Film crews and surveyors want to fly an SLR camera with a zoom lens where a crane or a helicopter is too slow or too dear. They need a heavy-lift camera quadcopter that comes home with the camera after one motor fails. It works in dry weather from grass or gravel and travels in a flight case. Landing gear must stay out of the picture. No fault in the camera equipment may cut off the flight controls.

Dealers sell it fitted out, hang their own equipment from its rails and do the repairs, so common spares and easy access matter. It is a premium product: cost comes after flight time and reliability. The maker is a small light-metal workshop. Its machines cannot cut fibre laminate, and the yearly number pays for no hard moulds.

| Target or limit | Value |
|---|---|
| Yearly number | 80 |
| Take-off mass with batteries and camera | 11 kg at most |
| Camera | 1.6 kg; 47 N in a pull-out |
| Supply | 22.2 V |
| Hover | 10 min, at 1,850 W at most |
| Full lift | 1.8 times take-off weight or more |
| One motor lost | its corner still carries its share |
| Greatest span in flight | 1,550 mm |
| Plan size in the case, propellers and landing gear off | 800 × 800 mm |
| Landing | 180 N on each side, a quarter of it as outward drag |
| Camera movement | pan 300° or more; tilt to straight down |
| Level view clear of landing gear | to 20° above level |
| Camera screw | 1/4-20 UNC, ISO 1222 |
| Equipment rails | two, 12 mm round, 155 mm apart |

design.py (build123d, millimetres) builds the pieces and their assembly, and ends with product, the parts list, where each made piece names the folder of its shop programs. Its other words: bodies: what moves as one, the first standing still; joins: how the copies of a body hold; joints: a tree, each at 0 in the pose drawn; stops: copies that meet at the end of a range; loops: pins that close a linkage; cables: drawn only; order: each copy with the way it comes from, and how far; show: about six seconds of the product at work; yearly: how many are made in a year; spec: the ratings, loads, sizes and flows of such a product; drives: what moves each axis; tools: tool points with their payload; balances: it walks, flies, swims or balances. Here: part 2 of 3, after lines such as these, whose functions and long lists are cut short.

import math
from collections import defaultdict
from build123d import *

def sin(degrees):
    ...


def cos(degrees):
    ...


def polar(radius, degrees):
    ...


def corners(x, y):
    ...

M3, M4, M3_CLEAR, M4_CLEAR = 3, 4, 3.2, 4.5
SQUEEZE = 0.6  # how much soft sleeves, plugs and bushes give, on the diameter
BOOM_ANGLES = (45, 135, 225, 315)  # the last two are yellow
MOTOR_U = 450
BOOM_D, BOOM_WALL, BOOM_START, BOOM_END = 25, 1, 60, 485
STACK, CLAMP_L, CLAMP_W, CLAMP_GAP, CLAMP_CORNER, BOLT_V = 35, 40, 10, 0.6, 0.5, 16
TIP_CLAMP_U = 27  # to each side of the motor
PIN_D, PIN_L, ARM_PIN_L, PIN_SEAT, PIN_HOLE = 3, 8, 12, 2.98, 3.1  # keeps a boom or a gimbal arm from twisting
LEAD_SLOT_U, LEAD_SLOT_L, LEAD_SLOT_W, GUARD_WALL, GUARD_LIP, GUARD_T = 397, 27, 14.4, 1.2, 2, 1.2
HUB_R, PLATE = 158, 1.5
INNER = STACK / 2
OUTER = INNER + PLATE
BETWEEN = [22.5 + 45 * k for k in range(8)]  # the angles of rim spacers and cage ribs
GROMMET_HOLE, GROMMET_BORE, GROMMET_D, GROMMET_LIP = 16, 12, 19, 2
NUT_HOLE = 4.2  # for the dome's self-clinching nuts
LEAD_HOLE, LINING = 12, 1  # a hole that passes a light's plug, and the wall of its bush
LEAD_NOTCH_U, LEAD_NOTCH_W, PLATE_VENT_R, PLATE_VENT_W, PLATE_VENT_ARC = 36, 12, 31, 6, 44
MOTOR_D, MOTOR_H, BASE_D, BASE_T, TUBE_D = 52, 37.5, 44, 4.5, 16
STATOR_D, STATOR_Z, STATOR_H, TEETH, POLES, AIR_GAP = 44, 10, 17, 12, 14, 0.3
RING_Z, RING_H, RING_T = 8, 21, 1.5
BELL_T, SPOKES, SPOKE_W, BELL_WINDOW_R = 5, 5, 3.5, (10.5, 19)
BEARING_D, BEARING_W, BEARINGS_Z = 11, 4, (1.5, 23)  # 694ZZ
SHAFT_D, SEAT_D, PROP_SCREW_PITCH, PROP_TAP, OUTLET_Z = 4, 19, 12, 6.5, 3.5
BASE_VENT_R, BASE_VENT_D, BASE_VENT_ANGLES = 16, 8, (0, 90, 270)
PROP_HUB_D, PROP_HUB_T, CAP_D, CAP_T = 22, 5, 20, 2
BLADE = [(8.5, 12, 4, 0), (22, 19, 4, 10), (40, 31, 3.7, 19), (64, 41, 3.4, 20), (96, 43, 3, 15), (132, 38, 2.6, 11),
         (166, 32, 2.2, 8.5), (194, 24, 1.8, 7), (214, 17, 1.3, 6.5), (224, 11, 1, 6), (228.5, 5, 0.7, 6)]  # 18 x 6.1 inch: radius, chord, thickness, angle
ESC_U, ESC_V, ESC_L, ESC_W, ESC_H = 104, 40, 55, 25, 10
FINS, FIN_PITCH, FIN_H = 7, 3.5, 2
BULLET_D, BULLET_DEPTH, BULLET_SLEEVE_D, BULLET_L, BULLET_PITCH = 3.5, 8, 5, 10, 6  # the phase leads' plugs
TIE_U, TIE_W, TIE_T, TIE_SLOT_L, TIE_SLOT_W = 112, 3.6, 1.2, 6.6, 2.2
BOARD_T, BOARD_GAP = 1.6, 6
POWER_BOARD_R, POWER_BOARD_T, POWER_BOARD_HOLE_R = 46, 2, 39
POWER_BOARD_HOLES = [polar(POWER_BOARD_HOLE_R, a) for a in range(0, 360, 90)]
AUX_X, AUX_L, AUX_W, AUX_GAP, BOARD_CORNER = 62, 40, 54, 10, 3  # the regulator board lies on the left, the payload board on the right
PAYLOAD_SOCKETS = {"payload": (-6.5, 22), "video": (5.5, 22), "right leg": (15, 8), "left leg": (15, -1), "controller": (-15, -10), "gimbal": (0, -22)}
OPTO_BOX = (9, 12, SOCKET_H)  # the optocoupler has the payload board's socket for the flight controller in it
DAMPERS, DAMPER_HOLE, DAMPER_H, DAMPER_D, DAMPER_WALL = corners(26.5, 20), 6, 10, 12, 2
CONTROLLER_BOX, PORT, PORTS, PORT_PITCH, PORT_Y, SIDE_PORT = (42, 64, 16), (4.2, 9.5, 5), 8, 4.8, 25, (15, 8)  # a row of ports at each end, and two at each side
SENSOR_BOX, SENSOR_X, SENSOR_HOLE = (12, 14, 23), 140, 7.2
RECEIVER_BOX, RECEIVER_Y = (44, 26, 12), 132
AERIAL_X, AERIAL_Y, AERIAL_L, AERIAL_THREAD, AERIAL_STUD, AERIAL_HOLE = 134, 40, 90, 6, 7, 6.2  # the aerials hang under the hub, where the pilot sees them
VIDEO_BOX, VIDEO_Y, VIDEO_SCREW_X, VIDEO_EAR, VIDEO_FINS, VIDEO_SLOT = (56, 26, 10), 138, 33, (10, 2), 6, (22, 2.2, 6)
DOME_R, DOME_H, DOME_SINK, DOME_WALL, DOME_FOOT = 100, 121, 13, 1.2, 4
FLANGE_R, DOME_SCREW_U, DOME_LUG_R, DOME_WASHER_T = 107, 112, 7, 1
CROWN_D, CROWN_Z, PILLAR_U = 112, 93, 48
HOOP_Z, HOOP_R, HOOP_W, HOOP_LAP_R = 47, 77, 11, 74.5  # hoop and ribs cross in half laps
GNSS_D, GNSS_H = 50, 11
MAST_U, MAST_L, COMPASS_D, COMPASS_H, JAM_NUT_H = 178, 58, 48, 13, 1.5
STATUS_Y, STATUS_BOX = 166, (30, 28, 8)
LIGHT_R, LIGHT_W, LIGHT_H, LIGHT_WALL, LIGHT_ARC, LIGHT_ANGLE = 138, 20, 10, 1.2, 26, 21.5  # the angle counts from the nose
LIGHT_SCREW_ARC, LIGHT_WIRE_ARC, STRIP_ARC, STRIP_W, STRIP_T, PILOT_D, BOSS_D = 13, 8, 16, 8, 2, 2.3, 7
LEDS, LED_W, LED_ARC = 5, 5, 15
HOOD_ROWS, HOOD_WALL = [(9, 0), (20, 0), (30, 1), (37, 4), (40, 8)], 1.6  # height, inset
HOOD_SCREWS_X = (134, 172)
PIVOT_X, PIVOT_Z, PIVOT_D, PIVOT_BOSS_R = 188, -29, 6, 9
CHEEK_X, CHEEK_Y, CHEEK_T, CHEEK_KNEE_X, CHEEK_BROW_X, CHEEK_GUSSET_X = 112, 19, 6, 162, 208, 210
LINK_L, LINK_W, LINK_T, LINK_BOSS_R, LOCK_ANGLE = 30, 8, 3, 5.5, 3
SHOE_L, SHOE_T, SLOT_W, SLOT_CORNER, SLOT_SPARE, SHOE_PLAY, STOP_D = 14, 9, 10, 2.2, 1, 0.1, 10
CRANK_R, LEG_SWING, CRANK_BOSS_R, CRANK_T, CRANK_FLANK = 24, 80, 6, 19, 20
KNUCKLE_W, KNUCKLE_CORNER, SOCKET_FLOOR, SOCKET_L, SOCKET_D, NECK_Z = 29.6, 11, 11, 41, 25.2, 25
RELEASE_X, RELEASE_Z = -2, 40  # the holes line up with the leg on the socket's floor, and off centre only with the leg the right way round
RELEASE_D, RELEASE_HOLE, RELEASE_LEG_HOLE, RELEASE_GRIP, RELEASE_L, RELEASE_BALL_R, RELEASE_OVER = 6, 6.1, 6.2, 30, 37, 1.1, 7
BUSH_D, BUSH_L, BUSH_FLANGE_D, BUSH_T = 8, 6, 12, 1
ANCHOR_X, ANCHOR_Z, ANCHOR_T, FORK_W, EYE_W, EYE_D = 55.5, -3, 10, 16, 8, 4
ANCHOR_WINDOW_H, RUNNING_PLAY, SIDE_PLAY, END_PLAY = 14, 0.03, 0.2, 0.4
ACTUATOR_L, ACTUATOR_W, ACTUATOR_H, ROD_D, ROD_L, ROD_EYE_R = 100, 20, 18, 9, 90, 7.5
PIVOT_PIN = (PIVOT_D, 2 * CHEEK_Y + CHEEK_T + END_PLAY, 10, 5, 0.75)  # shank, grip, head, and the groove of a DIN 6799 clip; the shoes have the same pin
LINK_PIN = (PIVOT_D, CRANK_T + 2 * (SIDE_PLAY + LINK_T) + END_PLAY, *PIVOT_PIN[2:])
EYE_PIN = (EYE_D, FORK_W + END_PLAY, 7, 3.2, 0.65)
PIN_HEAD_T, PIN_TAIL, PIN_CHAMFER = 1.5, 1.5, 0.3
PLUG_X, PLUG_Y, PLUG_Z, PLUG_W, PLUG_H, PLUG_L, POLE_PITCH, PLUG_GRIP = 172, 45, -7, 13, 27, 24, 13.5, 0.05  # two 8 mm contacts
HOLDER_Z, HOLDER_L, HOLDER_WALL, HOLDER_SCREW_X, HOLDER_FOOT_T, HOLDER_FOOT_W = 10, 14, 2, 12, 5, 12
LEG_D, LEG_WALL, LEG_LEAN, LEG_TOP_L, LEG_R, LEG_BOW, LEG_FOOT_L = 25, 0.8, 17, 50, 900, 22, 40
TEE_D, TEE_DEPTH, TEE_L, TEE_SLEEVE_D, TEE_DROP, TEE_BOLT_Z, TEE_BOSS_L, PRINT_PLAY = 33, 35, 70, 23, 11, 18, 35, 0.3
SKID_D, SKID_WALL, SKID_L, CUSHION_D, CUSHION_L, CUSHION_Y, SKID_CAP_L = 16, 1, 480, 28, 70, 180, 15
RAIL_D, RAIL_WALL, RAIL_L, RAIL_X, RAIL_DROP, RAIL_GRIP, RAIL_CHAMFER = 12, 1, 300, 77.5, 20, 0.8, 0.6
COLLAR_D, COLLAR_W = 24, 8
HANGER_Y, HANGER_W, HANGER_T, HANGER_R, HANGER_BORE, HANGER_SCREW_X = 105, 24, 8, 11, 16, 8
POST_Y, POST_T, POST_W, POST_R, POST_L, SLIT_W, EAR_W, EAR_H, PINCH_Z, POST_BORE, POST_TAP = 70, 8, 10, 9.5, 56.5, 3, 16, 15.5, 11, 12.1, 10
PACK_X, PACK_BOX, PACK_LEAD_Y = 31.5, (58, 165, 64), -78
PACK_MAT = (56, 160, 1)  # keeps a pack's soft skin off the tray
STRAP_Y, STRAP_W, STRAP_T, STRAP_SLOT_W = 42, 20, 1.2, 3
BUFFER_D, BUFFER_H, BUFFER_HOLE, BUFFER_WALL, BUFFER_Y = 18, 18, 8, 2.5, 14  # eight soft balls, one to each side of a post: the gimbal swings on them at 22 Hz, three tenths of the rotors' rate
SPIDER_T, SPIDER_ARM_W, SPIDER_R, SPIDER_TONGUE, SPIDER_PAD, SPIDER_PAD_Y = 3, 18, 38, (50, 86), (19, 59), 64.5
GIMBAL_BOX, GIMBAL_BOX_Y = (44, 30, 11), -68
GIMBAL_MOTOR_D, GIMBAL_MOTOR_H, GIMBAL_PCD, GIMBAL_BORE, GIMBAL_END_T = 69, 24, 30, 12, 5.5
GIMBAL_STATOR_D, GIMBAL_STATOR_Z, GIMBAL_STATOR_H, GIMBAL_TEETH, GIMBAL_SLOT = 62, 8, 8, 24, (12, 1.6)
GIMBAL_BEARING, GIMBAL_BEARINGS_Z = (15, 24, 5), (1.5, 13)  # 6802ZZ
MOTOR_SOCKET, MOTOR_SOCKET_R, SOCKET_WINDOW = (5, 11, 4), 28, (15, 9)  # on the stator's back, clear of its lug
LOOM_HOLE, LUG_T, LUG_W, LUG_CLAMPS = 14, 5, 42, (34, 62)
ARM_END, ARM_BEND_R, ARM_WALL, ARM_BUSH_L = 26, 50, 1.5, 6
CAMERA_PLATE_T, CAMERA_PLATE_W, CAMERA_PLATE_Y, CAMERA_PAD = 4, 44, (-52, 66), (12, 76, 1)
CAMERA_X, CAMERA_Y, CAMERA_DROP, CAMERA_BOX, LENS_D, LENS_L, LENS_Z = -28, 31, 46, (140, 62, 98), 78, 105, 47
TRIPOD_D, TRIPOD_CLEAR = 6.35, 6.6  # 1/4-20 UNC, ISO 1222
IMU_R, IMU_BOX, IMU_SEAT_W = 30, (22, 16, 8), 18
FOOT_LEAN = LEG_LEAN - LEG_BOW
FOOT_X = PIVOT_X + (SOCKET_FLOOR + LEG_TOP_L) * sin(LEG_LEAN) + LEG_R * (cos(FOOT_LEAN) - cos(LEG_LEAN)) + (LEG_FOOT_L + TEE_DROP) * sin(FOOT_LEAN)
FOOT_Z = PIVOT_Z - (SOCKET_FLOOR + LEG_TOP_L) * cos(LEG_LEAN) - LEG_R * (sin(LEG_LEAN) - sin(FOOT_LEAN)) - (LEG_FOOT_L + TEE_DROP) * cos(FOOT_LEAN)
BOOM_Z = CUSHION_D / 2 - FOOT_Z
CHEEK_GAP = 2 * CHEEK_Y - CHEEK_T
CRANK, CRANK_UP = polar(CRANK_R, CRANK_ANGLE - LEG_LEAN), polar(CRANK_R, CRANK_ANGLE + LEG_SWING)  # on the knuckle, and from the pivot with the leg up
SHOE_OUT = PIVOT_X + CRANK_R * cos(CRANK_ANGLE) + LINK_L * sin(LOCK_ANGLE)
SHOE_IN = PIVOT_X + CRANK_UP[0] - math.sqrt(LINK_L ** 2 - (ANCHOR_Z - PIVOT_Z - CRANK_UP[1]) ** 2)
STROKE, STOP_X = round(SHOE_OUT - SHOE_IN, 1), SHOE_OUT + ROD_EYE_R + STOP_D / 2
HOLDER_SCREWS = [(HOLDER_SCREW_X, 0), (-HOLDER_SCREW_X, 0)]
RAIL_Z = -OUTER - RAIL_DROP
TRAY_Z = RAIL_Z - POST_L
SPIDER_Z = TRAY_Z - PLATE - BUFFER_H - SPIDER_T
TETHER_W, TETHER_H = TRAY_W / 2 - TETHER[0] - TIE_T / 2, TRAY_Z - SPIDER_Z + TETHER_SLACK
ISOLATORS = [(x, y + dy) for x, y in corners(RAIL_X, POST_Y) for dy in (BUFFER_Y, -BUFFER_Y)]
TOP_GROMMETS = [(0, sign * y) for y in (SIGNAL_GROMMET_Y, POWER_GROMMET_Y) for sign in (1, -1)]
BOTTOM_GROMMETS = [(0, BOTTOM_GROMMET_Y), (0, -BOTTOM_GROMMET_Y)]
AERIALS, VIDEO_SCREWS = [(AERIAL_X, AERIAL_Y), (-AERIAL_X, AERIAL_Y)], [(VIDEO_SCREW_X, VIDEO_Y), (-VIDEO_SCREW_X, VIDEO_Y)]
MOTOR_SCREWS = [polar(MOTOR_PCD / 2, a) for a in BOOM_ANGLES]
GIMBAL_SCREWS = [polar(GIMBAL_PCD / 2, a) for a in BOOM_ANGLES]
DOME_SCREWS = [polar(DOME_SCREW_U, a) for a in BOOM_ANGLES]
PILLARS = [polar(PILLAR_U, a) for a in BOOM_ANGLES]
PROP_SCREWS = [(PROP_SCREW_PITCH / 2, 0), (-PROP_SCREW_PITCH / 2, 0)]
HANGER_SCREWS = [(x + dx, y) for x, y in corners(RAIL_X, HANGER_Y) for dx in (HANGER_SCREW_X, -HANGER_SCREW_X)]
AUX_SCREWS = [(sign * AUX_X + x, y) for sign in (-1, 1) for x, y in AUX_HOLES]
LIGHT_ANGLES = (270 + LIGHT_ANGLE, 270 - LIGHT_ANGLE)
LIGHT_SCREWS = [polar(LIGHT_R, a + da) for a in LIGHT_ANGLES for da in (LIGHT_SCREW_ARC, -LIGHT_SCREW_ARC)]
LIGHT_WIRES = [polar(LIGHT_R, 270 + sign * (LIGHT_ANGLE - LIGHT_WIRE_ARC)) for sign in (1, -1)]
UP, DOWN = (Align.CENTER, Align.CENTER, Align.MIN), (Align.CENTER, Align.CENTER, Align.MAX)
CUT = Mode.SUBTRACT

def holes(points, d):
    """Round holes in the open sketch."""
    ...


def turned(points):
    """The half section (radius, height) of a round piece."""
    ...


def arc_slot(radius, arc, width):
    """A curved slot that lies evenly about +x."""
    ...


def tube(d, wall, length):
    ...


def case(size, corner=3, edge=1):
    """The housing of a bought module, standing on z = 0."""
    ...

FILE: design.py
# Bought drives

def make_motor_base():
    top = BEARINGS_Z[1] + BEARING_W
    with BuildPart() as base:
        with BuildSketch():
            Circle(BASE_D / 2)
            holes([polar(BASE_VENT_R, a) for a in BASE_VENT_ANGLES], BASE_VENT_D)
            holes(MOTOR_SCREWS, M3)
        extrude(amount=BASE_T)
        Cylinder(TUBE_D / 2, top, align=UP)
        with Locations((-MOTOR_D / 2, 0)):
            Box(8, LEAD_NOTCH_W, 2 * OUTLET_Z, align=(Align.MIN, Align.CENTER, Align.MIN))  # outlet of the phase leads
        bore, low = BEARING_D / 2, BEARINGS_Z[0] + BEARING_W
        revolve(turned([(0, 0), (bore, 0), (bore, low), (bore - 1, low), (bore - 1, BEARINGS_Z[1]), (bore, BEARINGS_Z[1]), (bore, top), (0, top)]), Axis.Z, mode=CUT)
    return base.part


def wound_stator(part_z, d, hub_d, height, teeth):
    """Laminated teeth with a coil on each, in the open part."""
    coil_w, coil_l = 0.55 * math.pi * d / teeth, d / 2 - 2 - 0.29 * d
    with BuildSketch(Plane.XY.offset(part_z)) as core:
        Circle(d / 2)
        Circle(d / 2 - 1.5, mode=CUT)
        with PolarLocations(d / 2, teeth, 180 / teeth):
            Rectangle(5, 1.6, mode=CUT)
        with PolarLocations(d / 4, teeth):
            Rectangle(d / 2 - 1, coil_w / 2)
        Circle(0.27 * d)
        Circle(hub_d / 2, mode=CUT)
    extrude(core.sketch, height)
    with BuildSketch(Plane.YZ.offset(0.29 * d)) as coil, Locations((0, part_z + height / 2)):
        RectangleRounded(coil_w, height + coil_w - 0.5, coil_w / 2 - 0.2)
    one = extrude(coil.sketch, coil_l, mode=Mode.PRIVATE)
    with PolarLocations(0, teeth):
        add(one)


def make_motor_stator():
    with BuildPart() as stator:
        wound_stator(STATOR_Z, STATOR_D, TUBE_D, STATOR_H, TEETH)
    return stator.part


def ball_bearing(bore_d, d, w):
    """Two rings and their sunk shields."""
    bore, rim, ring, sink = bore_d / 2, d / 2, 1, 0.3
    face = [(bore, 0), (bore + ring, 0), (bore + ring, sink), (rim - ring, sink), (rim - ring, 0), (rim, 0)]
    with BuildPart() as bearing:
        revolve(turned([*face, *((r, w - z) for r, z in reversed(face))]), Axis.Z)
    return bearing.part


def make_motor_bearing():
    return ball_bearing(SHAFT_D, BEARING_D, BEARING_W)


def make_motor_magnet_ring():
    with BuildPart() as ring:
        with BuildSketch(Plane.XY.offset(STATOR_Z)):
            Circle(MOTOR_D / 2 - RING_T / 2)
            Circle(STATOR_D / 2 + AIR_GAP, mode=CUT)
            with PolarLocations(STATOR_D / 2 + 2, POLES):
                Rectangle(6, 2, mode=CUT)
        extrude(amount=STATOR_H)
        with BuildSketch(Plane.XY.offset(RING_Z)):
            Circle(MOTOR_D / 2)
            Circle(MOTOR_D / 2 - RING_T, mode=CUT)
        extrude(amount=RING_H)
    return ring.part


def make_motor_bell():
    low, rim, shaft = RING_Z + RING_H, MOTOR_D / 2, (SHAFT_D - RUNNING_PLAY) / 2
    top, inner, tip = low + BELL_T, BEARINGS_Z[1] + BEARING_W + 0.05, MOTOR_H + PROP_HUB_T + CAP_T
    clip = BEARINGS_Z[0] - 0.05
    with BuildPart() as bell:
        revolve(turned([(0, 0), (shaft, 0), (shaft, clip - 0.6), (shaft + 1, clip - 0.6), (shaft + 1, clip), (shaft, clip), (shaft, inner), (shaft + 1, inner), (shaft + 1, low),
                        (SEAT_D / 2, low), (SEAT_D / 2 + 2, top - 2), (rim - 4, top - 2.5), (rim - RING_T, low), (rim, low), (rim, low + 2), (rim - 3, top - 0.5), (SEAT_D / 2, top),
                        (SEAT_D / 2, MOTOR_H), (shaft, MOTOR_H), (shaft, tip), (0, tip)]), Axis.Z)
        with BuildSketch(Plane.XY.offset(low)) as windows:
            Circle(BELL_WINDOW_R[1])
            Circle(BELL_WINDOW_R[0], mode=CUT)
            with PolarLocations(rim / 2, SPOKES):
                Rectangle(rim, SPOKE_W, mode=CUT)
            fillet(windows.vertices(), 1.5)
        extrude(amount=BELL_T, mode=CUT)
        with Locations((0, 0, MOTOR_H)), Locations(*PROP_SCREWS):
            Cylinder(M3 / 2, PROP_TAP, align=DOWN, mode=CUT)
    return bell.part


def aerofoil(radius, chord, thickness, angle, hand):
    """A cambered blade section; its leading edge is the higher one."""
    points = []
    for k in range(12):
        along, across = cos(30 * k), sin(30 * k)
        y, z = chord / 2 * along, thickness / 2 * across * (1 + 0.3 * along * min(angle, 6) / 6) + 0.004 * chord * min(angle, 8) * (0.5 - along ** 2)
        points.append((radius, hand * (y * cos(angle) - z * sin(angle)), PROP_HUB_T / 2 + y * sin(angle) + z * cos(angle)))
    return Face(Wire([Edge.make_spline([Vector(p) for p in side], parameters=list(range(7))) for side in (points[:7], points[6:] + points[:1])]))


def propeller(hand):
    """hand 1 lifts when it turns anticlockwise, seen from above."""
    with BuildPart() as prop:
        Cylinder(PROP_HUB_D / 2, PROP_HUB_T, align=UP)
        blade = loft([aerofoil(*row, hand) for row in BLADE], mode=Mode.PRIVATE)
        with PolarLocations(0, 2):
            add(blade)
        with BuildSketch():
            Circle(SHAFT_D / 2)
            with Locations(*PROP_SCREWS):
                Circle(M3_CLEAR / 2)
        extrude(amount=PROP_HUB_T, mode=CUT)
    return prop.part


def make_propeller_ccw():
    return propeller(1)


def make_propeller_cw():
    return propeller(-1)


def make_speed_controller():
    """Hangs under z = 0 on its pad, with its heat sink in the air."""
    with BuildPart() as controller:
        with BuildSketch():
            RectangleRounded(ESC_L, ESC_W, 2)
        extrude(amount=-ESC_H)
        with Locations((0, 0, -ESC_H)), GridLocations(0, FIN_PITCH, 1, FINS - 1):
            Box(ESC_L - 10, FIN_PITCH / 2, FIN_H, align=UP, mode=CUT)
        with BuildSketch(Plane.YZ.offset(ESC_L / 2)), Locations((0, -ESC_H / 2)), GridLocations(BULLET_PITCH, 0, 3, 1):
            Circle(BULLET_D / 2)
        extrude(amount=-BULLET_DEPTH - 0.5, mode=CUT)
    return controller.part


def make_motor_plug():
    """A bullet plug; its sleeve stands on z = 0."""
    r, sleeve = (BULLET_D + PLUG_GRIP) / 2, BULLET_SLEEVE_D / 2
    with BuildPart() as plug:
        revolve(turned([(0, -BULLET_DEPTH), (r - 0.5, -BULLET_DEPTH), (r, 1 - BULLET_DEPTH), (r, 0), (sleeve, 0), (sleeve, BULLET_L - 2), (sleeve - 0.7, BULLET_L), (0, BULLET_L)]), Axis.Z)
    return plug.part


def make_actuator_case():
    """Its rear eye is at the origin, and the rod runs along x."""
    with BuildPart() as actuator:
        with BuildSketch(Plane.XZ):
            with Locations((EYE_W / 2, 0)):
                SlotCenterToCenter(EYE_W, ROD_D)
            Circle(EYE_D / 2 + 0.02, mode=CUT)
        extrude(amount=EYE_W / 2, both=True)
        with BuildSketch(Plane.YZ.offset(EYE_W)):
            RectangleRounded(ACTUATOR_W, ACTUATOR_H, 3)
        extrude(amount=0.4 * ACTUATOR_L)  # motor and gearbox
        with BuildSketch(Plane.YZ.offset(ACTUATOR_L)):
            RectangleRounded(ACTUATOR_W - 6, ACTUATOR_H - 4, 2)
        extrude(amount=-0.6 * ACTUATOR_L)
        with BuildSketch(Plane.YZ.offset(ACTUATOR_L)):
            Circle(ROD_D / 2 + 0.05)
        extrude(amount=SHOE_IN - ANCHOR_X - ROD_L - ACTUATOR_L - 2, mode=CUT)
    return actuator.part


def make_actuator_rod():
    """Its eye is at the origin."""
    with BuildPart() as rod:
        with BuildSketch(Plane.YZ):
            Circle(ROD_D / 2)
        extrude(amount=-ROD_L)
        Cylinder(ROD_EYE_R, CRANK_T, rotation=(90, 0, 0))
        Cylinder(PIVOT_D / 2 + 0.02, CRANK_T, rotation=(90, 0, 0), mode=CUT)
    return rod.part


def make_gimbal_motor_bearing():
    return ball_bearing(*GIMBAL_BEARING)


def make_gimbal_motor_stator():
    seat, width = GIMBAL_BEARING[1] / 2, GIMBAL_BEARING[2]
    low, high = GIMBAL_BEARINGS_Z[0] + width, GIMBAL_BEARINGS_Z[1]
    with BuildPart() as stator:
        Cylinder(GIMBAL_MOTOR_D / 2, GIMBAL_END_T, align=UP)
        Cylinder(seat + 1.4, high + width, align=UP)
        with BuildSketch(Plane.XY.offset(GIMBAL_STATOR_Z)):
            Circle(GIMBAL_STATOR_D / 2)
            with PolarLocations(GIMBAL_STATOR_D / 2 - GIMBAL_SLOT[0] / 2 + 1, GIMBAL_TEETH):
                Rectangle(*GIMBAL_SLOT, mode=CUT)
        extrude(amount=GIMBAL_STATOR_H)
        revolve(turned([(0, 0), (seat, 0), (seat, low), (seat - 1, low), (seat - 1, high), (seat, high), (seat, GIMBAL_MOTOR_H), (0, GIMBAL_MOTOR_H)]), Axis.Z, mode=CUT)
        with Locations(*GIMBAL_SCREWS):
            Cylinder(M3 / 2, GIMBAL_END_T, align=UP, mode=CUT)
        with Locations((-MOTOR_SOCKET_R, 0)):
            Box(*MOTOR_SOCKET, align=DOWN)
            Box(MOTOR_SOCKET[0] - 1, MOTOR_SOCKET[1] - 1, MOTOR_SOCKET[2], align=DOWN, mode=CUT)
    return stator.part


def make_gimbal_motor_rotor():
    rim, gap, bore, shaft = GIMBAL_MOTOR_D / 2, GIMBAL_STATOR_D / 2 + AIR_GAP, GIMBAL_BORE / 2, (GIMBAL_BEARING[0] - RUNNING_PLAY) / 2
    top, skirt, ceiling = GIMBAL_MOTOR_H, GIMBAL_END_T + 0.5, GIMBAL_MOTOR_H - GIMBAL_END_T
    nut, shoulder = GIMBAL_BEARINGS_Z[0] - 0.05, GIMBAL_BEARINGS_Z[1] + GIMBAL_BEARING[2] + 0.05
    with BuildPart() as rotor:
        revolve(turned([(bore, 0.5), (shaft + 1, 0.5), (shaft + 1, nut), (shaft, nut), (shaft, shoulder), (shaft + 1, shoulder), (shaft + 1, ceiling),
                        (gap, ceiling), (gap, skirt), (rim, skirt), (rim, top - 2.5), (rim - 2.5, top), (bore, top)]), Axis.Z)
        with Locations((0, 0, top)), Locations(*GIMBAL_SCREWS):
            Cylinder(M3 / 2, GIMBAL_END_T, align=DOWN, mode=CUT)
    return rotor.part


# Bought modules

def make_flight_controller():
    with BuildPart() as controller:
        add(case(CONTROLLER_BOX))
        with Locations((0, 0, CONTROLLER_BOX[2])):
            Cylinder(8, 1, align=UP)  # lid of the inertial sensors
            with GridLocations(PORT_PITCH, 2 * PORT_Y, PORTS, 2):
                Box(*PORT, align=DOWN, mode=CUT)
            with Locations(*corners(*SIDE_PORT)):
                Box(*PORT, align=DOWN, mode=CUT)
    return controller.part


def make_receiver():
    return case(RECEIVER_BOX)


def make_optocoupler():
    return case(OPTO_BOX, 1, 0.5)


def whip(length):
    """An aerial's base and rod, standing on z = 0."""
    return turned([(0, 0), (4, 0), (4, 22), (2.5, 30), (2.5, length - 1.5), (1, length), (0, length)])


def make_aerial():
    """Its bulkhead stud points to -z."""
    with BuildPart() as aerial:
        revolve(whip(AERIAL_L), Axis.Z)
        with BuildSketch():
            RegularPolygon(5, 6, major_radius=False)
        extrude(amount=3)
        Cylinder(AERIAL_THREAD / 2, AERIAL_STUD, align=DOWN)
    return aerial.part


def make_video_link():
    """A finned case with two ears, and its aerial."""
    wide, deep, high = VIDEO_BOX
    with BuildPart() as link:
        add(case(VIDEO_BOX))
        with Locations((0, 0, high)), GridLocations(wide - VIDEO_SLOT[0], deep / VIDEO_FINS, 2, VIDEO_FINS - 1):
            Box(*VIDEO_SLOT, align=DOWN, mode=CUT)
        revolve(whip(AERIAL_L), Axis.Z)
        with BuildSketch():
            SlotCenterToCenter(2 * VIDEO_SCREW_X, VIDEO_EAR[0])
            holes([(x, 0) for x, _ in VIDEO_SCREWS], M3_CLEAR)
        extrude(amount=VIDEO_EAR[1])
    return link.part


def make_current_sensor():
    """The pack's plus lead passes through it."""
    with BuildPart() as sensor:
        add(case(SENSOR_BOX, 1.5, 0.5))
        with Locations((0, 0, INNER - PLUG_Z - POLE_PITCH / 2)):
            Cylinder(SENSOR_HOLE / 2, SENSOR_BOX[0], rotation=(0, 90, 0), mode=CUT)
    return sensor.part


def puck(d, height):
    with BuildPart() as part:
        Cylinder(d / 2, height, align=UP)
        fillet(part.edges().sort_by(Axis.Z)[-1], height / 2)
    return part.part


def make_satellite_receiver():
    return puck(GNSS_D, GNSS_H)


def make_compass():
    with BuildPart() as compass:
        add(puck(COMPASS_D, COMPASS_H))
        Cylinder(M3 / 2, 6, align=DOWN)
    return compass.part


def make_status_light():
    return case(STATUS_BOX, 3, 2)


def make_light_strip():
    with BuildPart() as strip:
        extrude(arc_slot(LIGHT_R, STRIP_ARC, STRIP_W), STRIP_T / 2)
        with PolarLocations(LIGHT_R, LEDS, -LED_ARC / 2, LED_ARC, endpoint=True):
            Box(LED_W, LED_W, STRIP_T, align=UP)
    return strip.part


def make_gimbal_controller():
    return case(GIMBAL_BOX)


def make_gimbal_sensor():
    return case(IMU_BOX, 2)


def make_battery():
    with BuildPart() as pack:
        Box(*PACK_BOX, align=UP)
        fillet(pack.edges(), 4)
    return pack.part


def make_battery_socket():
    """Mates along +x, with its mouth on x = 0."""
    with BuildPart() as socket:
        with BuildSketch(Plane.YZ):
            RectangleRounded(PLUG_W, PLUG_H, 1.5)
        extrude(amount=-PLUG_L)
        with BuildSketch(Plane.YZ):
            RectangleRounded(PLUG_W - 2, PLUG_H - 2, 1)
        extrude(amount=-PLUG_L / 2, mode=CUT)
    return socket.part


def make_battery_plug():
    with BuildPart() as plug:
        with BuildSketch(Plane.YZ):
            RectangleRounded(PLUG_W, PLUG_H, 1.5)
        extrude(amount=PLUG_L)
        with Locations((PLUG_L / 2, 0)), GridLocations(3, PLUG_W, 4, 2):
            Box(1.2, 1, PLUG_H - 6, mode=CUT)  # grip
        with BuildSketch(Plane.YZ):
            RectangleRounded(PLUG_W - 2 + PLUG_GRIP, PLUG_H - 2 + PLUG_GRIP, 1)
        extrude(amount=0.5 - PLUG_L / 2)
    return plug.part


def make_camera():
    """Its tripod socket is at the origin, and the lens looks along -y."""
    wide, deep, high = CAMERA_BOX
    r = LENS_D / 2
    with BuildPart() as camera:
        add(case(CAMERA_BOX, 14, 10))
        with Locations((17 - wide / 2, -deep / 2 - 2)):
            add(case((32, 50, high - 8), 14, 10))  # grip
        with Locations((0, -2)):
            add(case((52, deep - 6, high + 18), 12, 10))  # prism
        with Locations((48, 2, high)):
            Cylinder(10, 10)  # mode dial
        with Locations((6, deep / 2, 42)):
            Box(70, 2, 50, mode=CUT)  # screen
        lens = revolve(turned([(0, -1), (r - 6, -1), (r - 6, 12), (r - 2, 14), (r - 2, 30), (r, 30), (r, 55), (r - 2, 55), (r - 2, 68), (r, 68), (r, 90), (r - 1, 90), (r - 1, LENS_L),
                               (r - 4, LENS_L), (r - 9, LENS_L - 6), (0, LENS_L - 3)]), Axis.Z, mode=Mode.PRIVATE)
        with Locations(Location((0, -deep / 2, LENS_Z), (90, 0, 0))):
            add(lens)
        Cylinder(TRIPOD_D / 2, 7, align=UP, mode=CUT)
    return camera.part


# Bought fittings

def make_cap_screw(length, d=M3):
    r, head, key = d / 2, 0.75 * d + 0.5, d / 2 + 1
    with BuildPart() as screw:
        revolve(turned([(0, -length), (0.77 * r, -length), (r, 0.12 * d - length), (r, 0), (head, 0), (head, 0.9 * d), (0.9 * head, d), (0, d)]), Axis.Z)
        with BuildSketch(Plane.XY.offset(d)):
            RegularPolygon(key / 2, 6, major_radius=False)
        extrude(amount=-0.55 * d, mode=CUT)
    return screw.part


def make_button_screw(length, d=M3):
    r, head, high = d / 2, 0.95 * d, 0.55 * d
    with BuildPart() as screw:
        revolve(turned([(0, -length), (0.77 * r, -length), (r, 0.12 * d - length), (r, 0), (head, 0), (head, 0.15 * high), (0.8 * head, 0.65 * high), (0.45 * head, high), (0, high)]), Axis.Z)
        with BuildSketch(Plane.XY.offset(high)):
            RegularPolygon(d / 3, 6, major_radius=False)
        extrude(amount=-0.6 * high, mode=CUT)
    return screw.part


def make_tapping_screw():
    with BuildPart() as screw:
        revolve(turned([(0, -9.5), (0.3, -9.5), (1.45, -7.2), (1.45, 0), (2.75, 0), (2.75, 1.4), (1.8, 2.4), (0, 2.4)]), Axis.Z)
        with Locations((0, 0, 2.4)), PolarLocations(0, 2, 0, 180):
            Box(3, 0.7, 2.4, mode=CUT)
    return screw.part


def knurled_screw(d, length, head_d, collar_d, collar_h):
    with BuildPart() as screw:
        Cylinder(d / 2, length, align=DOWN)
        Cylinder(collar_d / 2, collar_h, align=UP)
        with BuildSketch(Plane.XY.offset(collar_h)):
            Circle(head_d / 2)
            with PolarLocations(head_d / 2, 24):
                Rectangle(0.6, 0.6, rotation=45, mode=CUT)
        extrude(amount=2.5)
    return screw.part


def make_thumb_screw():
    return knurled_screw(M3, 6, 12, 6, 5)


def make_ring(bore, d, length):
    """A plain washer, spacer or sleeve, standing on z = 0."""
    with BuildPart() as ring:
        revolve(turned([(bore / 2, 0), (d / 2, 0), (d / 2, length), (bore / 2, length)]), Axis.Z)
    return ring.part


def make_camera_screw():
    return knurled_screw(TRIPOD_D, 9, 20, 14, 3)


def make_nut(d, flats, hexagon, height):
    """Above the hexagon stands the collar of the nylon ring, if it has one."""
    with BuildPart() as nut:
        with BuildSketch():
            RegularPolygon(flats / 2, 6, major_radius=False)
        extrude(amount=hexagon)
        Cylinder(0.47 * flats, height, align=UP)
        Cylinder(d / 2, height, align=UP, mode=CUT)
    return nut.part


def make_press_nut():
    with BuildPart() as nut:
        revolve(turned([(1.5, -0.9), (NUT_HOLE / 2, -0.9), (NUT_HOLE / 2, 0), (3.15, 0), (3.15, 1.5), (1.5, 1.5)]), Axis.Z)
    return nut.part


def make_dowel(length):
    with BuildPart() as dowel:
        Cylinder(PIN_D / 2, length, align=UP)
        chamfer(dowel.edges().filter_by(GeomType.CIRCLE), PIN_CHAMFER)
    return dowel.part


def make_clip(groove_d, d, thickness):
    with BuildPart() as clip:
        with BuildSketch():
            Circle(d / 2)
            Circle(groove_d / 2, mode=CUT)
            Polygon((0, -0.4 * groove_d), (d, -0.6 * groove_d), (d, 0.6 * groove_d), (0, 0.4 * groove_d), align=None, mode=CUT)
        extrude(amount=thickness)
    return clip.part


def make_rail_collar():
    """Slit, with the head of its clamping screw sunk in one side."""
    with BuildPart() as collar:
        with BuildSketch():
            Circle(COLLAR_D / 2)
            Circle(RAIL_D / 2, mode=CUT)
            Rectangle(1, COLLAR_D, align=(Align.CENTER, Align.MIN), mode=CUT)
        extrude(amount=COLLAR_W)
        with BuildSketch(Plane.YZ.offset(3)), Locations(((COLLAR_D + RAIL_D) / 4, COLLAR_W / 2)):
            Circle(2.9)
        extrude(amount=COLLAR_D, mode=CUT)
        with Locations((0, (COLLAR_D + RAIL_D) / 4, COLLAR_W / 2)):
            Cylinder(M3 / 2, 6, rotation=(0, 90, 0))
            with Locations((3 + M3 / 2, 0, 0)):
                Cylinder(2.75, M3, rotation=(0, 90, 0))
    return collar.part


def make_camera_pad():
    with BuildPart() as pad:
        Box(*CAMERA_PAD, align=UP)
    return pad.part


def make_battery_pad():
    with BuildPart() as pad:
        Box(*PACK_MAT, align=UP)
    return pad.part


def make_board_standoff():
    with BuildPart() as standoff:
        with BuildSketch():
            RegularPolygon(2.75, 6, major_radius=False)
            Circle(M3 / 2, mode=CUT)
        extrude(amount=AUX_GAP)
    return standoff.part


def make_pivot_bush():
    bore, body, end = PIVOT_D / 2, BUSH_D / 2, BUSH_T - BUSH_L
    with BuildPart() as bush:
        revolve(turned([(bore, end), (body - 0.3, end), (body, end + 0.5), (body, 0), (BUSH_FLANGE_D / 2, 0), (BUSH_FLANGE_D / 2, BUSH_T), (bore, BUSH_T)]), Axis.Z)
    return bush.part


def make_release_pin():
    r = RELEASE_D / 2
    with BuildPart() as pin:
        revolve(turned([(0, -RELEASE_L), (r - 0.9, -RELEASE_L), (r, 0.9 - RELEASE_L), (r, 0), (5, 0), (5, 2), (7.5, 2), (9, 3.5), (9, 13.5), (7.5, 15), (3, 15), (3, 18.5), (0, 18.5)]), Axis.Z)
        with Locations((0, 0, -RELEASE_GRIP - RELEASE_BALL_R)), PolarLocations(RELEASE_OVER / 2 - RELEASE_BALL_R, 2):
            Sphere(RELEASE_BALL_R)
    return pin.part


def make_grommet(bore, hole, wall):
    """Has a flange on each side of a wall from z = 0 up, and a lead-in at each end of its bore."""
    rim, lip, c = GROMMET_D / 2, GROMMET_LIP, 0.4 * GROMMET_LIP
    low = [(bore / 2, c - lip), (bore / 2 + c, -lip), (rim - c, -lip), (rim, c - lip), (rim, 0), (hole / 2, 0)]
    with BuildPart() as grommet:
        revolve(turned([*low, *((r, wall - z) for r, z in reversed(low))]), Axis.Z)
    return grommet.part


def rubber_bush(bore, d, length, flange, lip):
    """Its flange lies on z = 0 and its body points to -z."""
    with BuildPart() as bush:
        revolve(turned([(bore / 2, -length), (d / 2, -length), (d / 2, 0), (flange / 2, 0), (flange / 2, lip / 2), ((flange - lip) / 2, lip), (bore / 2, lip)]), Axis.Z)
    return bush.part


def make_cable_bush(hole, length):
    return rubber_bush(hole - 2 * LINING, hole + SQUEEZE, length, hole + 3, LINING)


def make_arm_bush():
    return rubber_bush(LOOM_HOLE, BOOM_D - 2 * ARM_WALL + SQUEEZE, ARM_BUSH_L, BOOM_D, GROMMET_LIP)


def damping_ball(hole, d, h, wall, low):
    """A hollow rubber ball with a groove at each end; it stands on z = 0, on a plate as thick as low."""
    neck, lip, bore, high = hole / 2, 0.7 * hole, hole / 4, h + PLATE
    with BuildPart() as ball:
        with BuildSketch(Plane.XZ):
            with BuildLine():
                Polyline((lip, 0), (neck, 0), (neck, -low), (lip, -low), (neck, -low - 1.5), (bore, -low - 1.5), (bore, wall))
                ThreePointArc((bore, wall), (d / 2 - wall, h / 2), (bore, h - wall))
                Polyline((bore, h - wall), (bore, high + 1.5), (neck, high + 1.5), (lip, high), (neck, high), (neck, h), (lip, h))
                ThreePointArc((lip, h), (d / 2, h / 2), (lip, 0))
            make_face()
        revolve(axis=Axis.Z)
    return ball.part


def make_damper():
    return damping_ball(DAMPER_HOLE, DAMPER_D, DAMPER_H, DAMPER_WALL, PLATE)


def make_isolator_rubber():
    return damping_ball(BUFFER_HOLE, BUFFER_D, BUFFER_H, BUFFER_WALL, SPIDER_T)


def make_boom_plug():
    """Four thin ribs bend in the tube's bore."""
    bore = BOOM_D / 2 - BOOM_WALL
    tip, root, hollow, length = bore + SQUEEZE / 2, bore - 1.2, bore - 2.8, 13
    ribs = [p for z in range(-3, -length, -3) for p in ((root, z + 1), (tip, z + 1), (tip, z), (root, z))]
    with BuildPart() as plug:
        revolve(turned([(0, 4), (BOOM_D / 2 - 1.5, 4), (BOOM_D / 2, 2.5), (BOOM_D / 2, 0), (root, 0), *ribs, (root, -length), (hollow, -length), (hollow, 0), (0, 0)]), Axis.Z)
    return plug.part


def make_skid_cushion():
    with BuildPart() as cushion:
        add(tube(CUSHION_D, (CUSHION_D - SKID_D + SQUEEZE) / 2, CUSHION_L))
        fillet(cushion.edges().filter_by(GeomType.CIRCLE).group_by(SortBy.RADIUS)[-1], 3)
    return cushion.part


def make_skid_cap():
    bore, rim = (SKID_D - SQUEEZE) / 2, SKID_D / 2 + 1.6
    with BuildPart() as cap:
        revolve(turned([(0, 0), (bore, 0), (bore, -SKID_CAP_L), (rim, -SKID_CAP_L), (rim, 1.5), (rim - 2, 3.5), (0, 3.5)]), Axis.Z)
    return cap.part


def band(wide, high, corner, width, thickness, buckle):
    """A strap drawn closed round a section that stands on z = 0, with its buckle on the +x side."""
    with BuildPart() as strap:
        with BuildSketch(Plane.XZ), Locations((0, high / 2)):
            RectangleRounded(wide + 2 * thickness, high + 2 * thickness, corner + thickness)
            Rectangle(wide, high, mode=CUT)
        extrude(amount=width / 2, both=True)
        with Locations((wide / 2 + thickness / 2, 0, buckle[3])):
            Box(*buckle[:3], align=(Align.MIN, Align.CENTER, Align.CENTER))
    return strap.part


def make_cable_tie():
    return band(ESC_W, ESC_H + PLATE, 0.1, TIE_W, TIE_T, (4.6, 6.2, 6.4, 3.5))


def make_safety_tie():
    return band(TETHER_W, TETHER_H, 0.1, TIE_W, TIE_T, (4.6, 6.2, 6.4, TETHER_H / 2))


def make_battery_strap():
    return band(PACK_BOX[0], PACK_BOX[2] + PACK_MAT[2] + PLATE, 0.1, STRAP_W, STRAP_T, (3.5, STRAP_W + 5, 12, 22))


# The copies, in the order in which they are put together

PLACES, BODIES, JOINS, JOINTS, DRIVES, LOOPS, STOPS = defaultdict(list), defaultdict(list, frame=[]), [], [], [], [], []
HUB = Pos(0, 0, BOOM_Z)
DECK = HUB * Pos(0, 0, OUTER)
BOOMS = [HUB * Rot(0, 0, a) for a in BOOM_ANGLES]
SIDES = {"right": HUB, "left": HUB * Rot(0, 0, 180)}
FLIP, TO_X, TO_Y = Rot(180, 0, 0), Rot(0, 90, 0), Rot(-90, 0, 0)  # each turns z: over, to +x, to +y
X, Y, Z = Vector(1, 0, 0), Vector(0, 1, 0), Vector(0, 0, 1)


def point(place, *xyz):
    return (place * Pos(*xyz)).position if xyz else place.position


def way(place, direction=Z):
    return point(place, *direction) - point(place)


def copy(name, place, body="frame"):
    PLACES[name].append(place)
    BODIES[body].append(f"{name}-{len(PLACES[name])}")
    return BODIES[body][-1]


def put(names, direction=None, travel=60, **more):
    step = {"put": [names] if isinstance(names, str) else list(names), **more}
    return step if direction is None else {**step, "from": direction, "travel": travel}


# Under an electronic module or a light strip, "glue" is double-sided foam tape, which peels off for service; under the optocoupler it is solder, which connects it to the payload board
def fit(name, places, body="frame", on=None, how=None, travel=50):
    """Copies that come in from the +z of their places, joined to another copy if that is named."""
    names = [copy(name, place, body) for place in places]
    JOINS.extend([n, on, how] for n in names if on)
    return put(names, way(places[0]), travel)


def at(place, points, z=0, turn=Rot()):
    return [place * Pos(x, y, z) * turn for x, y in points]


def group(name, steps, direction, travel=80):
    return [{"group": name, "steps": steps}, put(f"@{name}", direction, travel)]


def joint(name, kind, on, place, axis, **more):
    JOINTS.append({"name": name, "type": kind, "on": on, "moves": name, "at": point(place), "axis": axis, **more})


def pinned_clamp(place, pin="Boom pin", body="frame"):
    clamp = copy("Clamp half", place, body)
    return [put(clamp), fit(pin, [place * Pos(0, 0, PIN_L - INNER) * FLIP], body, clamp, "press")]

def rotor(name, mount, hand, phase):
    """A motor on its plate; mount has the motor's axis as z. Gives the steps of the motor, and those of its propeller."""
    seat = mount * Pos(0, 0, OUTER)
    spin = seat * Rot(0, 0, phase)
    fixed = [copy("Motor base", seat), copy("Motor stator", seat), *(copy("Motor bearing", seat * Pos(0, 0, z)) for z in BEARINGS_Z)]
    moving = [copy("Motor bell", spin, name), copy("Motor magnet ring", spin, name)]
    joint(name, "hinge", "frame", seat, Z * hand)
    DRIVES.append({"joint": name, "by": [fixed[1], moving[1]], "rated": 0.6, "peak": 0.95, "speed": 6300 * 6})
    motor = [put(fixed + moving), put(copy("Motor plate", mount * Pos(0, 0, INNER)), -way(mount)), fit("Short screw, thread lock", at(mount, MOTOR_SCREWS, INNER, FLIP))]
    hub = spin * Pos(0, 0, MOTOR_H)
    upright = hub if way(mount).Z > 0 else hub * Pos(0, 0, PROP_HUB_T) * FLIP
    blades = [put(copy("Propeller CCW" if hand > 0 else "Propeller CW", upright, name), way(mount), 30), fit("Propeller cap", [hub * Pos(0, 0, PROP_HUB_T)], name, travel=20),
              fit("Propeller screw, thread lock", at(hub, PROP_SCREWS, PROP_HUB_T + CAP_T), name, travel=20)]
    return motor, blades


def boom(n, frame):
    """A boom with its two motors. Gives its steps, and those of its propellers."""
    tip, hand = frame * Pos(MOTOR_U, 0, 0), 1 if n % 2 else -1
    shaft = copy("Black boom" if n < 3 else "Yellow boom", frame)
    upper, upper_blades = rotor(f"upper rotor {n}", tip, hand, 90)
    lower, lower_blades = rotor(f"lower rotor {n}", tip * FLIP, -hand, 90 + 20 * hand)
    bolts = corners(TIP_CLAMP_U, BOLT_V)
    steps = [put(shaft), *(fit("Lead guard", [frame * Pos(LEAD_SLOT_U, 0, 0) * turn], on=shaft, how="glue") for turn in (Rot(), FLIP)),
             fit("Boom plug", [frame * Pos(BOOM_END, 0, 0) * TO_X], on=shaft, how="press"),
             *group(f"tip clamp {n}", pinned_clamp(tip * Pos(-TIP_CLAMP_U, 0, 0)), -Z), put(copy("Clamp half", tip * Pos(TIP_CLAMP_U, 0, 0)), -Z),
             put([copy("Clamp half", tip * Pos(u, 0, 0) * FLIP) for u in (-TIP_CLAMP_U, TIP_CLAMP_U)], Z),
             *group(f"upper motor {n}", upper, Z), *group(f"lower motor {n}", lower, -Z),
             fit("Clamp bolt", at(tip, bolts, OUTER)), fit("Locknut", at(tip, bolts, -OUTER, FLIP))]
    return steps, upper_blades + lower_blades


def clipped_pin(name, clip, place, sizes, body, opening):
    """A pin along its place's z, centred there, and its E-clip."""
    head = place * Pos(0, 0, (sizes[1] - END_PLAY) / 2)
    seat = head * Pos(0, 0, -sizes[1] - sizes[4] + 0.025) * Rot(0, 0, opening)
    return [fit(name, [head], body), put(copy(clip, seat, body), -way(seat, X), 12)]


def retract(side, frame):
    """One retract. Gives the steps of its mechanism, of its battery socket, of its hood, of its leg and of its battery plug."""
    leg, rod_body, link_body = f"{side} leg", f"{side} retract", f"{side} link"
    pivot, eye, slide = frame * Pos(PIVOT_X, 0, PIVOT_Z), frame * Pos(ANCHOR_X, 0, ANCHOR_Z), frame * Pos(SHOE_OUT, 0, ANCHOR_Z)
    hang, foot, across = pivot * Rot(0, -LEG_LEAN, 0), frame * Pos(FOOT_X, 0, FOOT_Z) * Rot(0, -FOOT_LEAN, 0), way(frame, Y)
    crank, link = hang * Pos(CRANK[0], 0, CRANK[1]), slide * Rot(0, 90 + LOCK_ANGLE, 0)
    actuator = [copy("Actuator case", eye), copy("Actuator rod", slide, rod_body)]
    joint(rod_body, "slide", "frame", slide, -way(frame, X), range=[0, STROKE])  # its driver's limits are set to this part of the 50 stroke
    joint(link_body, "hinge", rod_body, slide, -across, range=[0, 87])
    joint(leg, "hinge", "frame", pivot, -across, range=[-0.2, LEG_SWING])  # the links turn it in a little as they pass square
    LOOPS.append({"between": [link_body, leg], "at": point(crank), "axis": Y})
    DRIVES.append({"joint": rod_body, "by": actuator, "rated": 75, "peak": 200, "speed": 8})  # the speed is that without load
    drive = [put(actuator), put(copy("Actuator anchor", frame * Pos(ANCHOR_X, 0, 0)), -way(frame, X), 30), *clipped_pin("Actuator pin", "Actuator clip", eye * TO_Y, EYE_PIN, "frame", 0)]

    # The retract is pinned together on the bench, so that its pins line the cheeks up before they are screwed down.
    knuckle, bar, faces = copy("Leg knuckle", hang, leg), frame * Pos(STOP_X, 0, ANCHOR_Z) * TO_Y, (TO_Y, TO_Y * FLIP)
    bushes = [fit("Pivot bush", [hang * turn * Pos(0, 0, KNUCKLE_W / 2)], leg, knuckle, "press") for turn in faces]
    links = [fit("Lock link", [link * turn * Pos(0, 0, CRANK_T / 2 + SIDE_PLAY)], link_body, travel=20) for turn in faces]
    cranked = [put(knuckle), *bushes, *links, *clipped_pin("Link pin", "Pivot clip", crank * TO_Y, LINK_PIN, link_body, 180)]
    near, far = (copy("Retract cheek", place) for place in at(frame, [(0, -CHEEK_Y), (0, CHEEK_Y)]))
    stop = copy("Leg stop", bar * Pos(0, 0, -CHEEK_GAP / 2))
    STOPS.append({"joint": rod_body, "at": 0, "between": [actuator[1], stop]})
    near_screw, far_screw = (fit("Stop screw, thread lock", [bar * turn * Pos(0, 0, CHEEK_GAP / 2 + CHEEK_T)], travel=20) for turn in (FLIP, Rot()))
    shoes = [fit("Slide shoe", [slide * turn * Pos(0, 0, CHEEK_GAP / 2 + CHEEK_T - SHOE_T)], rod_body, travel=20) for turn in faces]
    unit = [put(near), put(stop, across), near_screw, *group(f"{side} knuckle", cranked, across), put(far, across), far_screw,
            *clipped_pin("Pivot pin", "Pivot clip", pivot * TO_Y, PIVOT_PIN, "frame", 270), *group(f"{side} actuator", drive, -way(frame, X), 120),
            *shoes, *clipped_pin("Pivot pin", "Pivot clip", slide * TO_Y, PIVOT_PIN, rod_body, 270)]

    sign = way(frame, X).X
    mouth = HUB * Pos(sign * (PLUG_X + PLUG_L / 2), -PLUG_Y, PLUG_Z) * Rot(0, 0, 90 - 90 * sign)
    base = HUB * Pos(sign * PLUG_X, -CHEEK_Y - CHEEK_T / 2, HOLDER_Z) * Rot(90, 0, 0)
    holder, socket = copy("Plug holder", base), copy("Battery socket", mouth)
    plug = copy("Battery plug", mouth)
    JOINS.extend([[socket, holder, "glue"], [plug, socket, "press"]])  # the plug holds by its sprung contacts, and pulls out by hand
    inlet = [put(holder, -Y), fit("Holder screw, thread lock", at(base, HOLDER_SCREWS, HOLDER_FOOT_T)), put(socket, way(frame, X), 30)]
    hood = [fit("Retract hood", [frame]), fit("Hood screw, thread lock", at(frame, [(x, y) for x in HOOD_SCREWS_X for y in (CHEEK_Y, -CHEEK_Y)], HOOD_ROWS[-1][0]))]

    tee, skid = copy("Skid tee", foot, leg), copy("Skid", foot * TO_Y, leg)
    bow = copy("Leg", hang * Pos(0, 0, -SOCKET_FLOOR), leg)
    strut = [put(tee), put(skid, Y, SKID_L), put(bow, way(foot))]
    for place in (foot * TO_X, foot * Pos(0, 0, TEE_DROP + TEE_BOLT_Z) * TO_Y):
        strut += [fit("Tube bolt", [place * Pos(0, 0, TEE_BOSS_L / 2)], leg), fit("Locknut", [place * FLIP * Pos(0, 0, TEE_BOSS_L / 2)], leg)]
    for end in (foot * TO_Y, foot * TO_Y * FLIP):
        strut += [fit("Skid cushion", [end * Pos(0, 0, CUSHION_Y)], leg, skid, "press", 110), fit("Skid cap", [end * Pos(0, 0, SKID_L / 2)], leg, skid, "press")]
    rear = hang * Pos(RELEASE_X, 0, -RELEASE_Z) * faces[sign < 0] * Pos(0, 0, KNUCKLE_W / 2)
    release = fit("Release pin", [rear], leg, knuckle, "snap", 45)  # a ball lock, freed by its button
    return group(f"{side} retract unit", unit, -Z), inlet, hood, [*group(f"{side} strut", strut, -way(hang), 50), release], [put(plug, way(frame, X), 15)]


def top_plate():
    """The top plate with all that hangs under it. Gives the plate, its dampers, the steps, and those of the phase leads' plugs."""
    plate = copy("Top plate", HUB * Pos(0, 0, INNER))
    steps = [put(plate), fit("Dome nut", at(HUB, DOME_SCREWS, INNER, FLIP), on=plate, how="press"),
             fit("Cable grommet", at(HUB, TOP_GROMMETS, INNER), on=plate, how="snap", travel=10),
             fit("Wire bush", at(HUB, [*LIGHT_WIRES, (0, STATUS_Y)], INNER, FLIP), on=plate, how="press", travel=10)]
    dampers = fit("Damper", at(DECK, DAMPERS), on=plate, how="snap", travel=10)
    steps += [dampers, fit("Cage pillar", at(DECK, PILLARS)), fit("Frame screw, thread lock", at(HUB, PILLARS, INNER, FLIP)),
              fit("Board standoff", at(DECK, AUX_SCREWS)), fit("Short screw, thread lock", at(HUB, AUX_SCREWS, INNER, FLIP)),
              fit("Board screw", at(DECK, POWER_BOARD_HOLES)), fit("Board spacer", at(HUB, POWER_BOARD_HOLES, INNER, FLIP)),
              fit("Distribution board", [HUB * Pos(0, 0, INNER - BOARD_GAP) * Rot(0, 180, 0)]), fit("Locknut", at(HUB, POWER_BOARD_HOLES, INNER - BOARD_GAP - POWER_BOARD_T, FLIP))]
    lights, plugs = [DECK * Rot(0, 0, a) for a in LIGHT_ANGLES], []
    steps += [fit("Light strip", lights, on=plate, how="glue"), fit("Light cover", lights), fit("Light screw", at(HUB, LIGHT_SCREWS, INNER, FLIP)),
              fit("Current sensor", at(HUB, [(SENSOR_X, -PLUG_Y), (-SENSOR_X, -PLUG_Y)], INNER, FLIP), on=plate, how="glue")]
    for frame in BOOMS:
        for v in (ESC_V, -ESC_V):
            controller = copy("Speed controller", frame * Pos(ESC_U, v, INNER))
            tie = copy("Cable tie", frame * Pos(TIE_U, v, INNER - ESC_H) * Rot(0, 0, math.copysign(90, v)))
            JOINS.extend([[controller, plate, "glue"], [tie, controller, "tie"]])
            steps += [put(controller, -Z), put(tie, in_place="tied")]
            plugs.append(fit("Motor plug", at(frame, [(ESC_U + ESC_L / 2, v + k * BULLET_PITCH) for k in (-1, 0, 1)], INNER - ESC_H / 2, TO_X), on=controller, how="press", travel=15))
    return plate, dampers["put"], steps, plugs


def bottom_plate():
    """The bottom plate with the rail hangers and the radios. Gives the hangers' grommets, and the steps."""
    plate, grommets = copy("Bottom plate", HUB * Pos(0, 0, -OUTER)), []
    steps = [put(plate), fit("Cable grommet", at(HUB, BOTTOM_GROMMETS, -OUTER), on=plate, how="snap", travel=10)]
    for n, place in enumerate(at(HUB, corners(RAIL_X, HANGER_Y), RAIL_Z), 1):
        hanger = copy("Rail hanger", place)
        grommet = fit("Rail grommet", [place * TO_Y * Pos(0, 0, -HANGER_T / 2)], on=hanger, how="snap", travel=15)
        grommets += grommet["put"]
        steps += group(f"hanger {n}", [put(hanger), grommet], -Z)
    steps += [fit("Frame screw, thread lock", at(HUB, HANGER_SCREWS, -INNER)), fit("Receiver", [HUB * Pos(0, RECEIVER_Y, -INNER)], on=plate, how="glue"),
              fit("Aerial", at(HUB, AERIALS, -OUTER, FLIP)), fit("Aerial nut", at(HUB, AERIALS, -INNER), travel=15), fit("Video link", [HUB * Pos(0, VIDEO_Y, -OUTER) * FLIP]),
              fit("Video screw", at(HUB, VIDEO_SCREWS, -OUTER - VIDEO_EAR[1], FLIP)), fit("Locknut", at(HUB, VIDEO_SCREWS, -INNER))]
    return grommets, steps


def avionics(plate, dampers):
    """What stands on the top plate, up to the dome."""
    lead_x, lead_y = PAYLOAD_SOCKETS["controller"]
    deck = copy("Avionics deck", DECK * Pos(0, 0, DAMPER_H))
    JOINS.extend([damper, deck, "snap"] for damper in dampers)
    cage = [put(copy("Cage hoop", DECK * Pos(0, 0, HOOP_Z)))]
    cage += [put(copy("Cage rib", DECK * Rot(0, 0, a) * Rot(90, 0, 0) * Pos(0, 0, -PLATE / 2)), Vector(*polar(1, a)), 20) for a in BETWEEN]
    crown = fit("Cage crown", [DECK * Pos(0, 0, CROWN_Z)])
    mast = BOOMS[0] * Pos(MAST_U, 0, 0)
    top = mast * Pos(0, -BOLT_V, INNER + MAST_L + JAM_NUT_H)
    head = [put(copy("Compass", top)), fit("Compass nut", [top * FLIP], travel=10)]  # the nut locks it once it points to the nose
    compass = [put(copy("Clamp half", mast), -Z), put(copy("Clamp half", mast * FLIP), Z), fit("Arm bolt, thread lock", at(mast, [(0, BOLT_V), (0, -BOLT_V)], -INNER, FLIP)),
               fit("Locknut", at(mast, [(0, BOLT_V)], INNER)), fit("Compass mast", at(mast, [(0, -BOLT_V)], INNER)), *group("compass", head, Z)]
    return [fit("Regulator board", [DECK * Pos(-AUX_X, 0, AUX_GAP)], travel=100), fit("Payload board", [DECK * Pos(AUX_X, 0, AUX_GAP)], travel=100),
            fit("Short screw, thread lock", at(DECK, AUX_SCREWS, AUX_GAP + BOARD_T)),
            fit("Optocoupler", [DECK * Pos(AUX_X + lead_x, lead_y, AUX_GAP + BOARD_T)], on="Payload board-1", how="glue", travel=100), *compass,
            put(deck, Z, 100), fit("Flight controller", [DECK * Pos(0, 0, DAMPER_H + PLATE)], on=deck, how="glue", travel=100),
            fit("Status light", [DECK * Pos(0, STATUS_Y, 0)], on=plate, how="glue"), *group("cage", cage, Z, 110), crown,
            fit("Frame screw, thread lock", at(DECK, PILLARS, CROWN_Z + PLATE)),
            fit("Satellite receiver", [DECK * Pos(0, 0, CROWN_Z + PLATE)], on=crown["put"][0], how="glue"), fit("Dome", [DECK], travel=120),
            fit("Dome washer", at(DECK, DOME_SCREWS, DOME_WALL), travel=10), fit("Dome screw", at(DECK, DOME_SCREWS, DOME_WALL + DOME_WASHER_T), travel=10)]


def rails(grommets):
    """Tray, isolators and rails. Gives the isolators, the steps, and those of the batteries."""
    tray, posts, steps = copy("Battery tray", HUB * Pos(0, 0, TRAY_Z - PLATE)), [], []
    for x, turn in ((RAIL_X, 0), (-RAIL_X, 180)):
        frame = HUB * Pos(x, 0, RAIL_Z) * Rot(0, 0, turn)
        rail = copy("Payload rail", frame * TO_Y)
        pair = [copy("Tray post", frame * Pos(0, y, 0)) for y in (POST_Y, -POST_Y)]
        posts += pair
        JOINS.extend([post, rail, "clamp"] for post in pair)
        JOINS.extend([name, rail, "press"] for name, place in zip(grommets, PLACES["Rail grommet"]) if point(place).X * x > 0)
        steps += [put(rail, Y, RAIL_L), *(fit("Rail collar", [frame * end * Pos(0, 0, HANGER_Y + HANGER_T / 2 + GROMMET_LIP)], on=rail, how="clamp") for end in (TO_Y, TO_Y * FLIP * Rot(0, 0, 180))),
                  fit("Pinch screw, thread lock", [frame * Pos(EAR_W / 2, y, PINCH_Z) * TO_X for y in (POST_Y, -POST_Y)], travel=20)]
    isolators = fit("Isolator rubber", at(HUB, ISOLATORS, SPIDER_Z + SPIDER_T), on=tray, how="snap", travel=10)
    pads = fit("Battery pad", at(HUB, [(PACK_X, 0), (-PACK_X, 0)], TRAY_Z), on=tray, how="glue", travel=10)
    carrier = [put(tray), pads, put(posts, Z), fit("Tray screw, thread lock", at(HUB, corners(RAIL_X, POST_Y), TRAY_Z - PLATE, FLIP)), put(isolators["put"], -Z, 10)]
    packs = []
    for x, turn in ((PACK_X, 0), (-PACK_X, 180)):
        pack = copy("Battery", HUB * Pos(x, 0, TRAY_Z + PACK_MAT[2]))
        straps = [copy("Battery strap", HUB * Pos(x, y, TRAY_Z - PLATE) * Rot(0, 0, turn)) for y in (STRAP_Y, -STRAP_Y)]
        JOINS.extend([strap, held, "tie"] for strap in straps for held in (pack, tray))  # closed by hook and loop
        packs += [put(pack, -Y, 260), put(straps, in_place="tied")]
    return isolators["put"], [*group("tray", carrier, -Z), *steps], packs
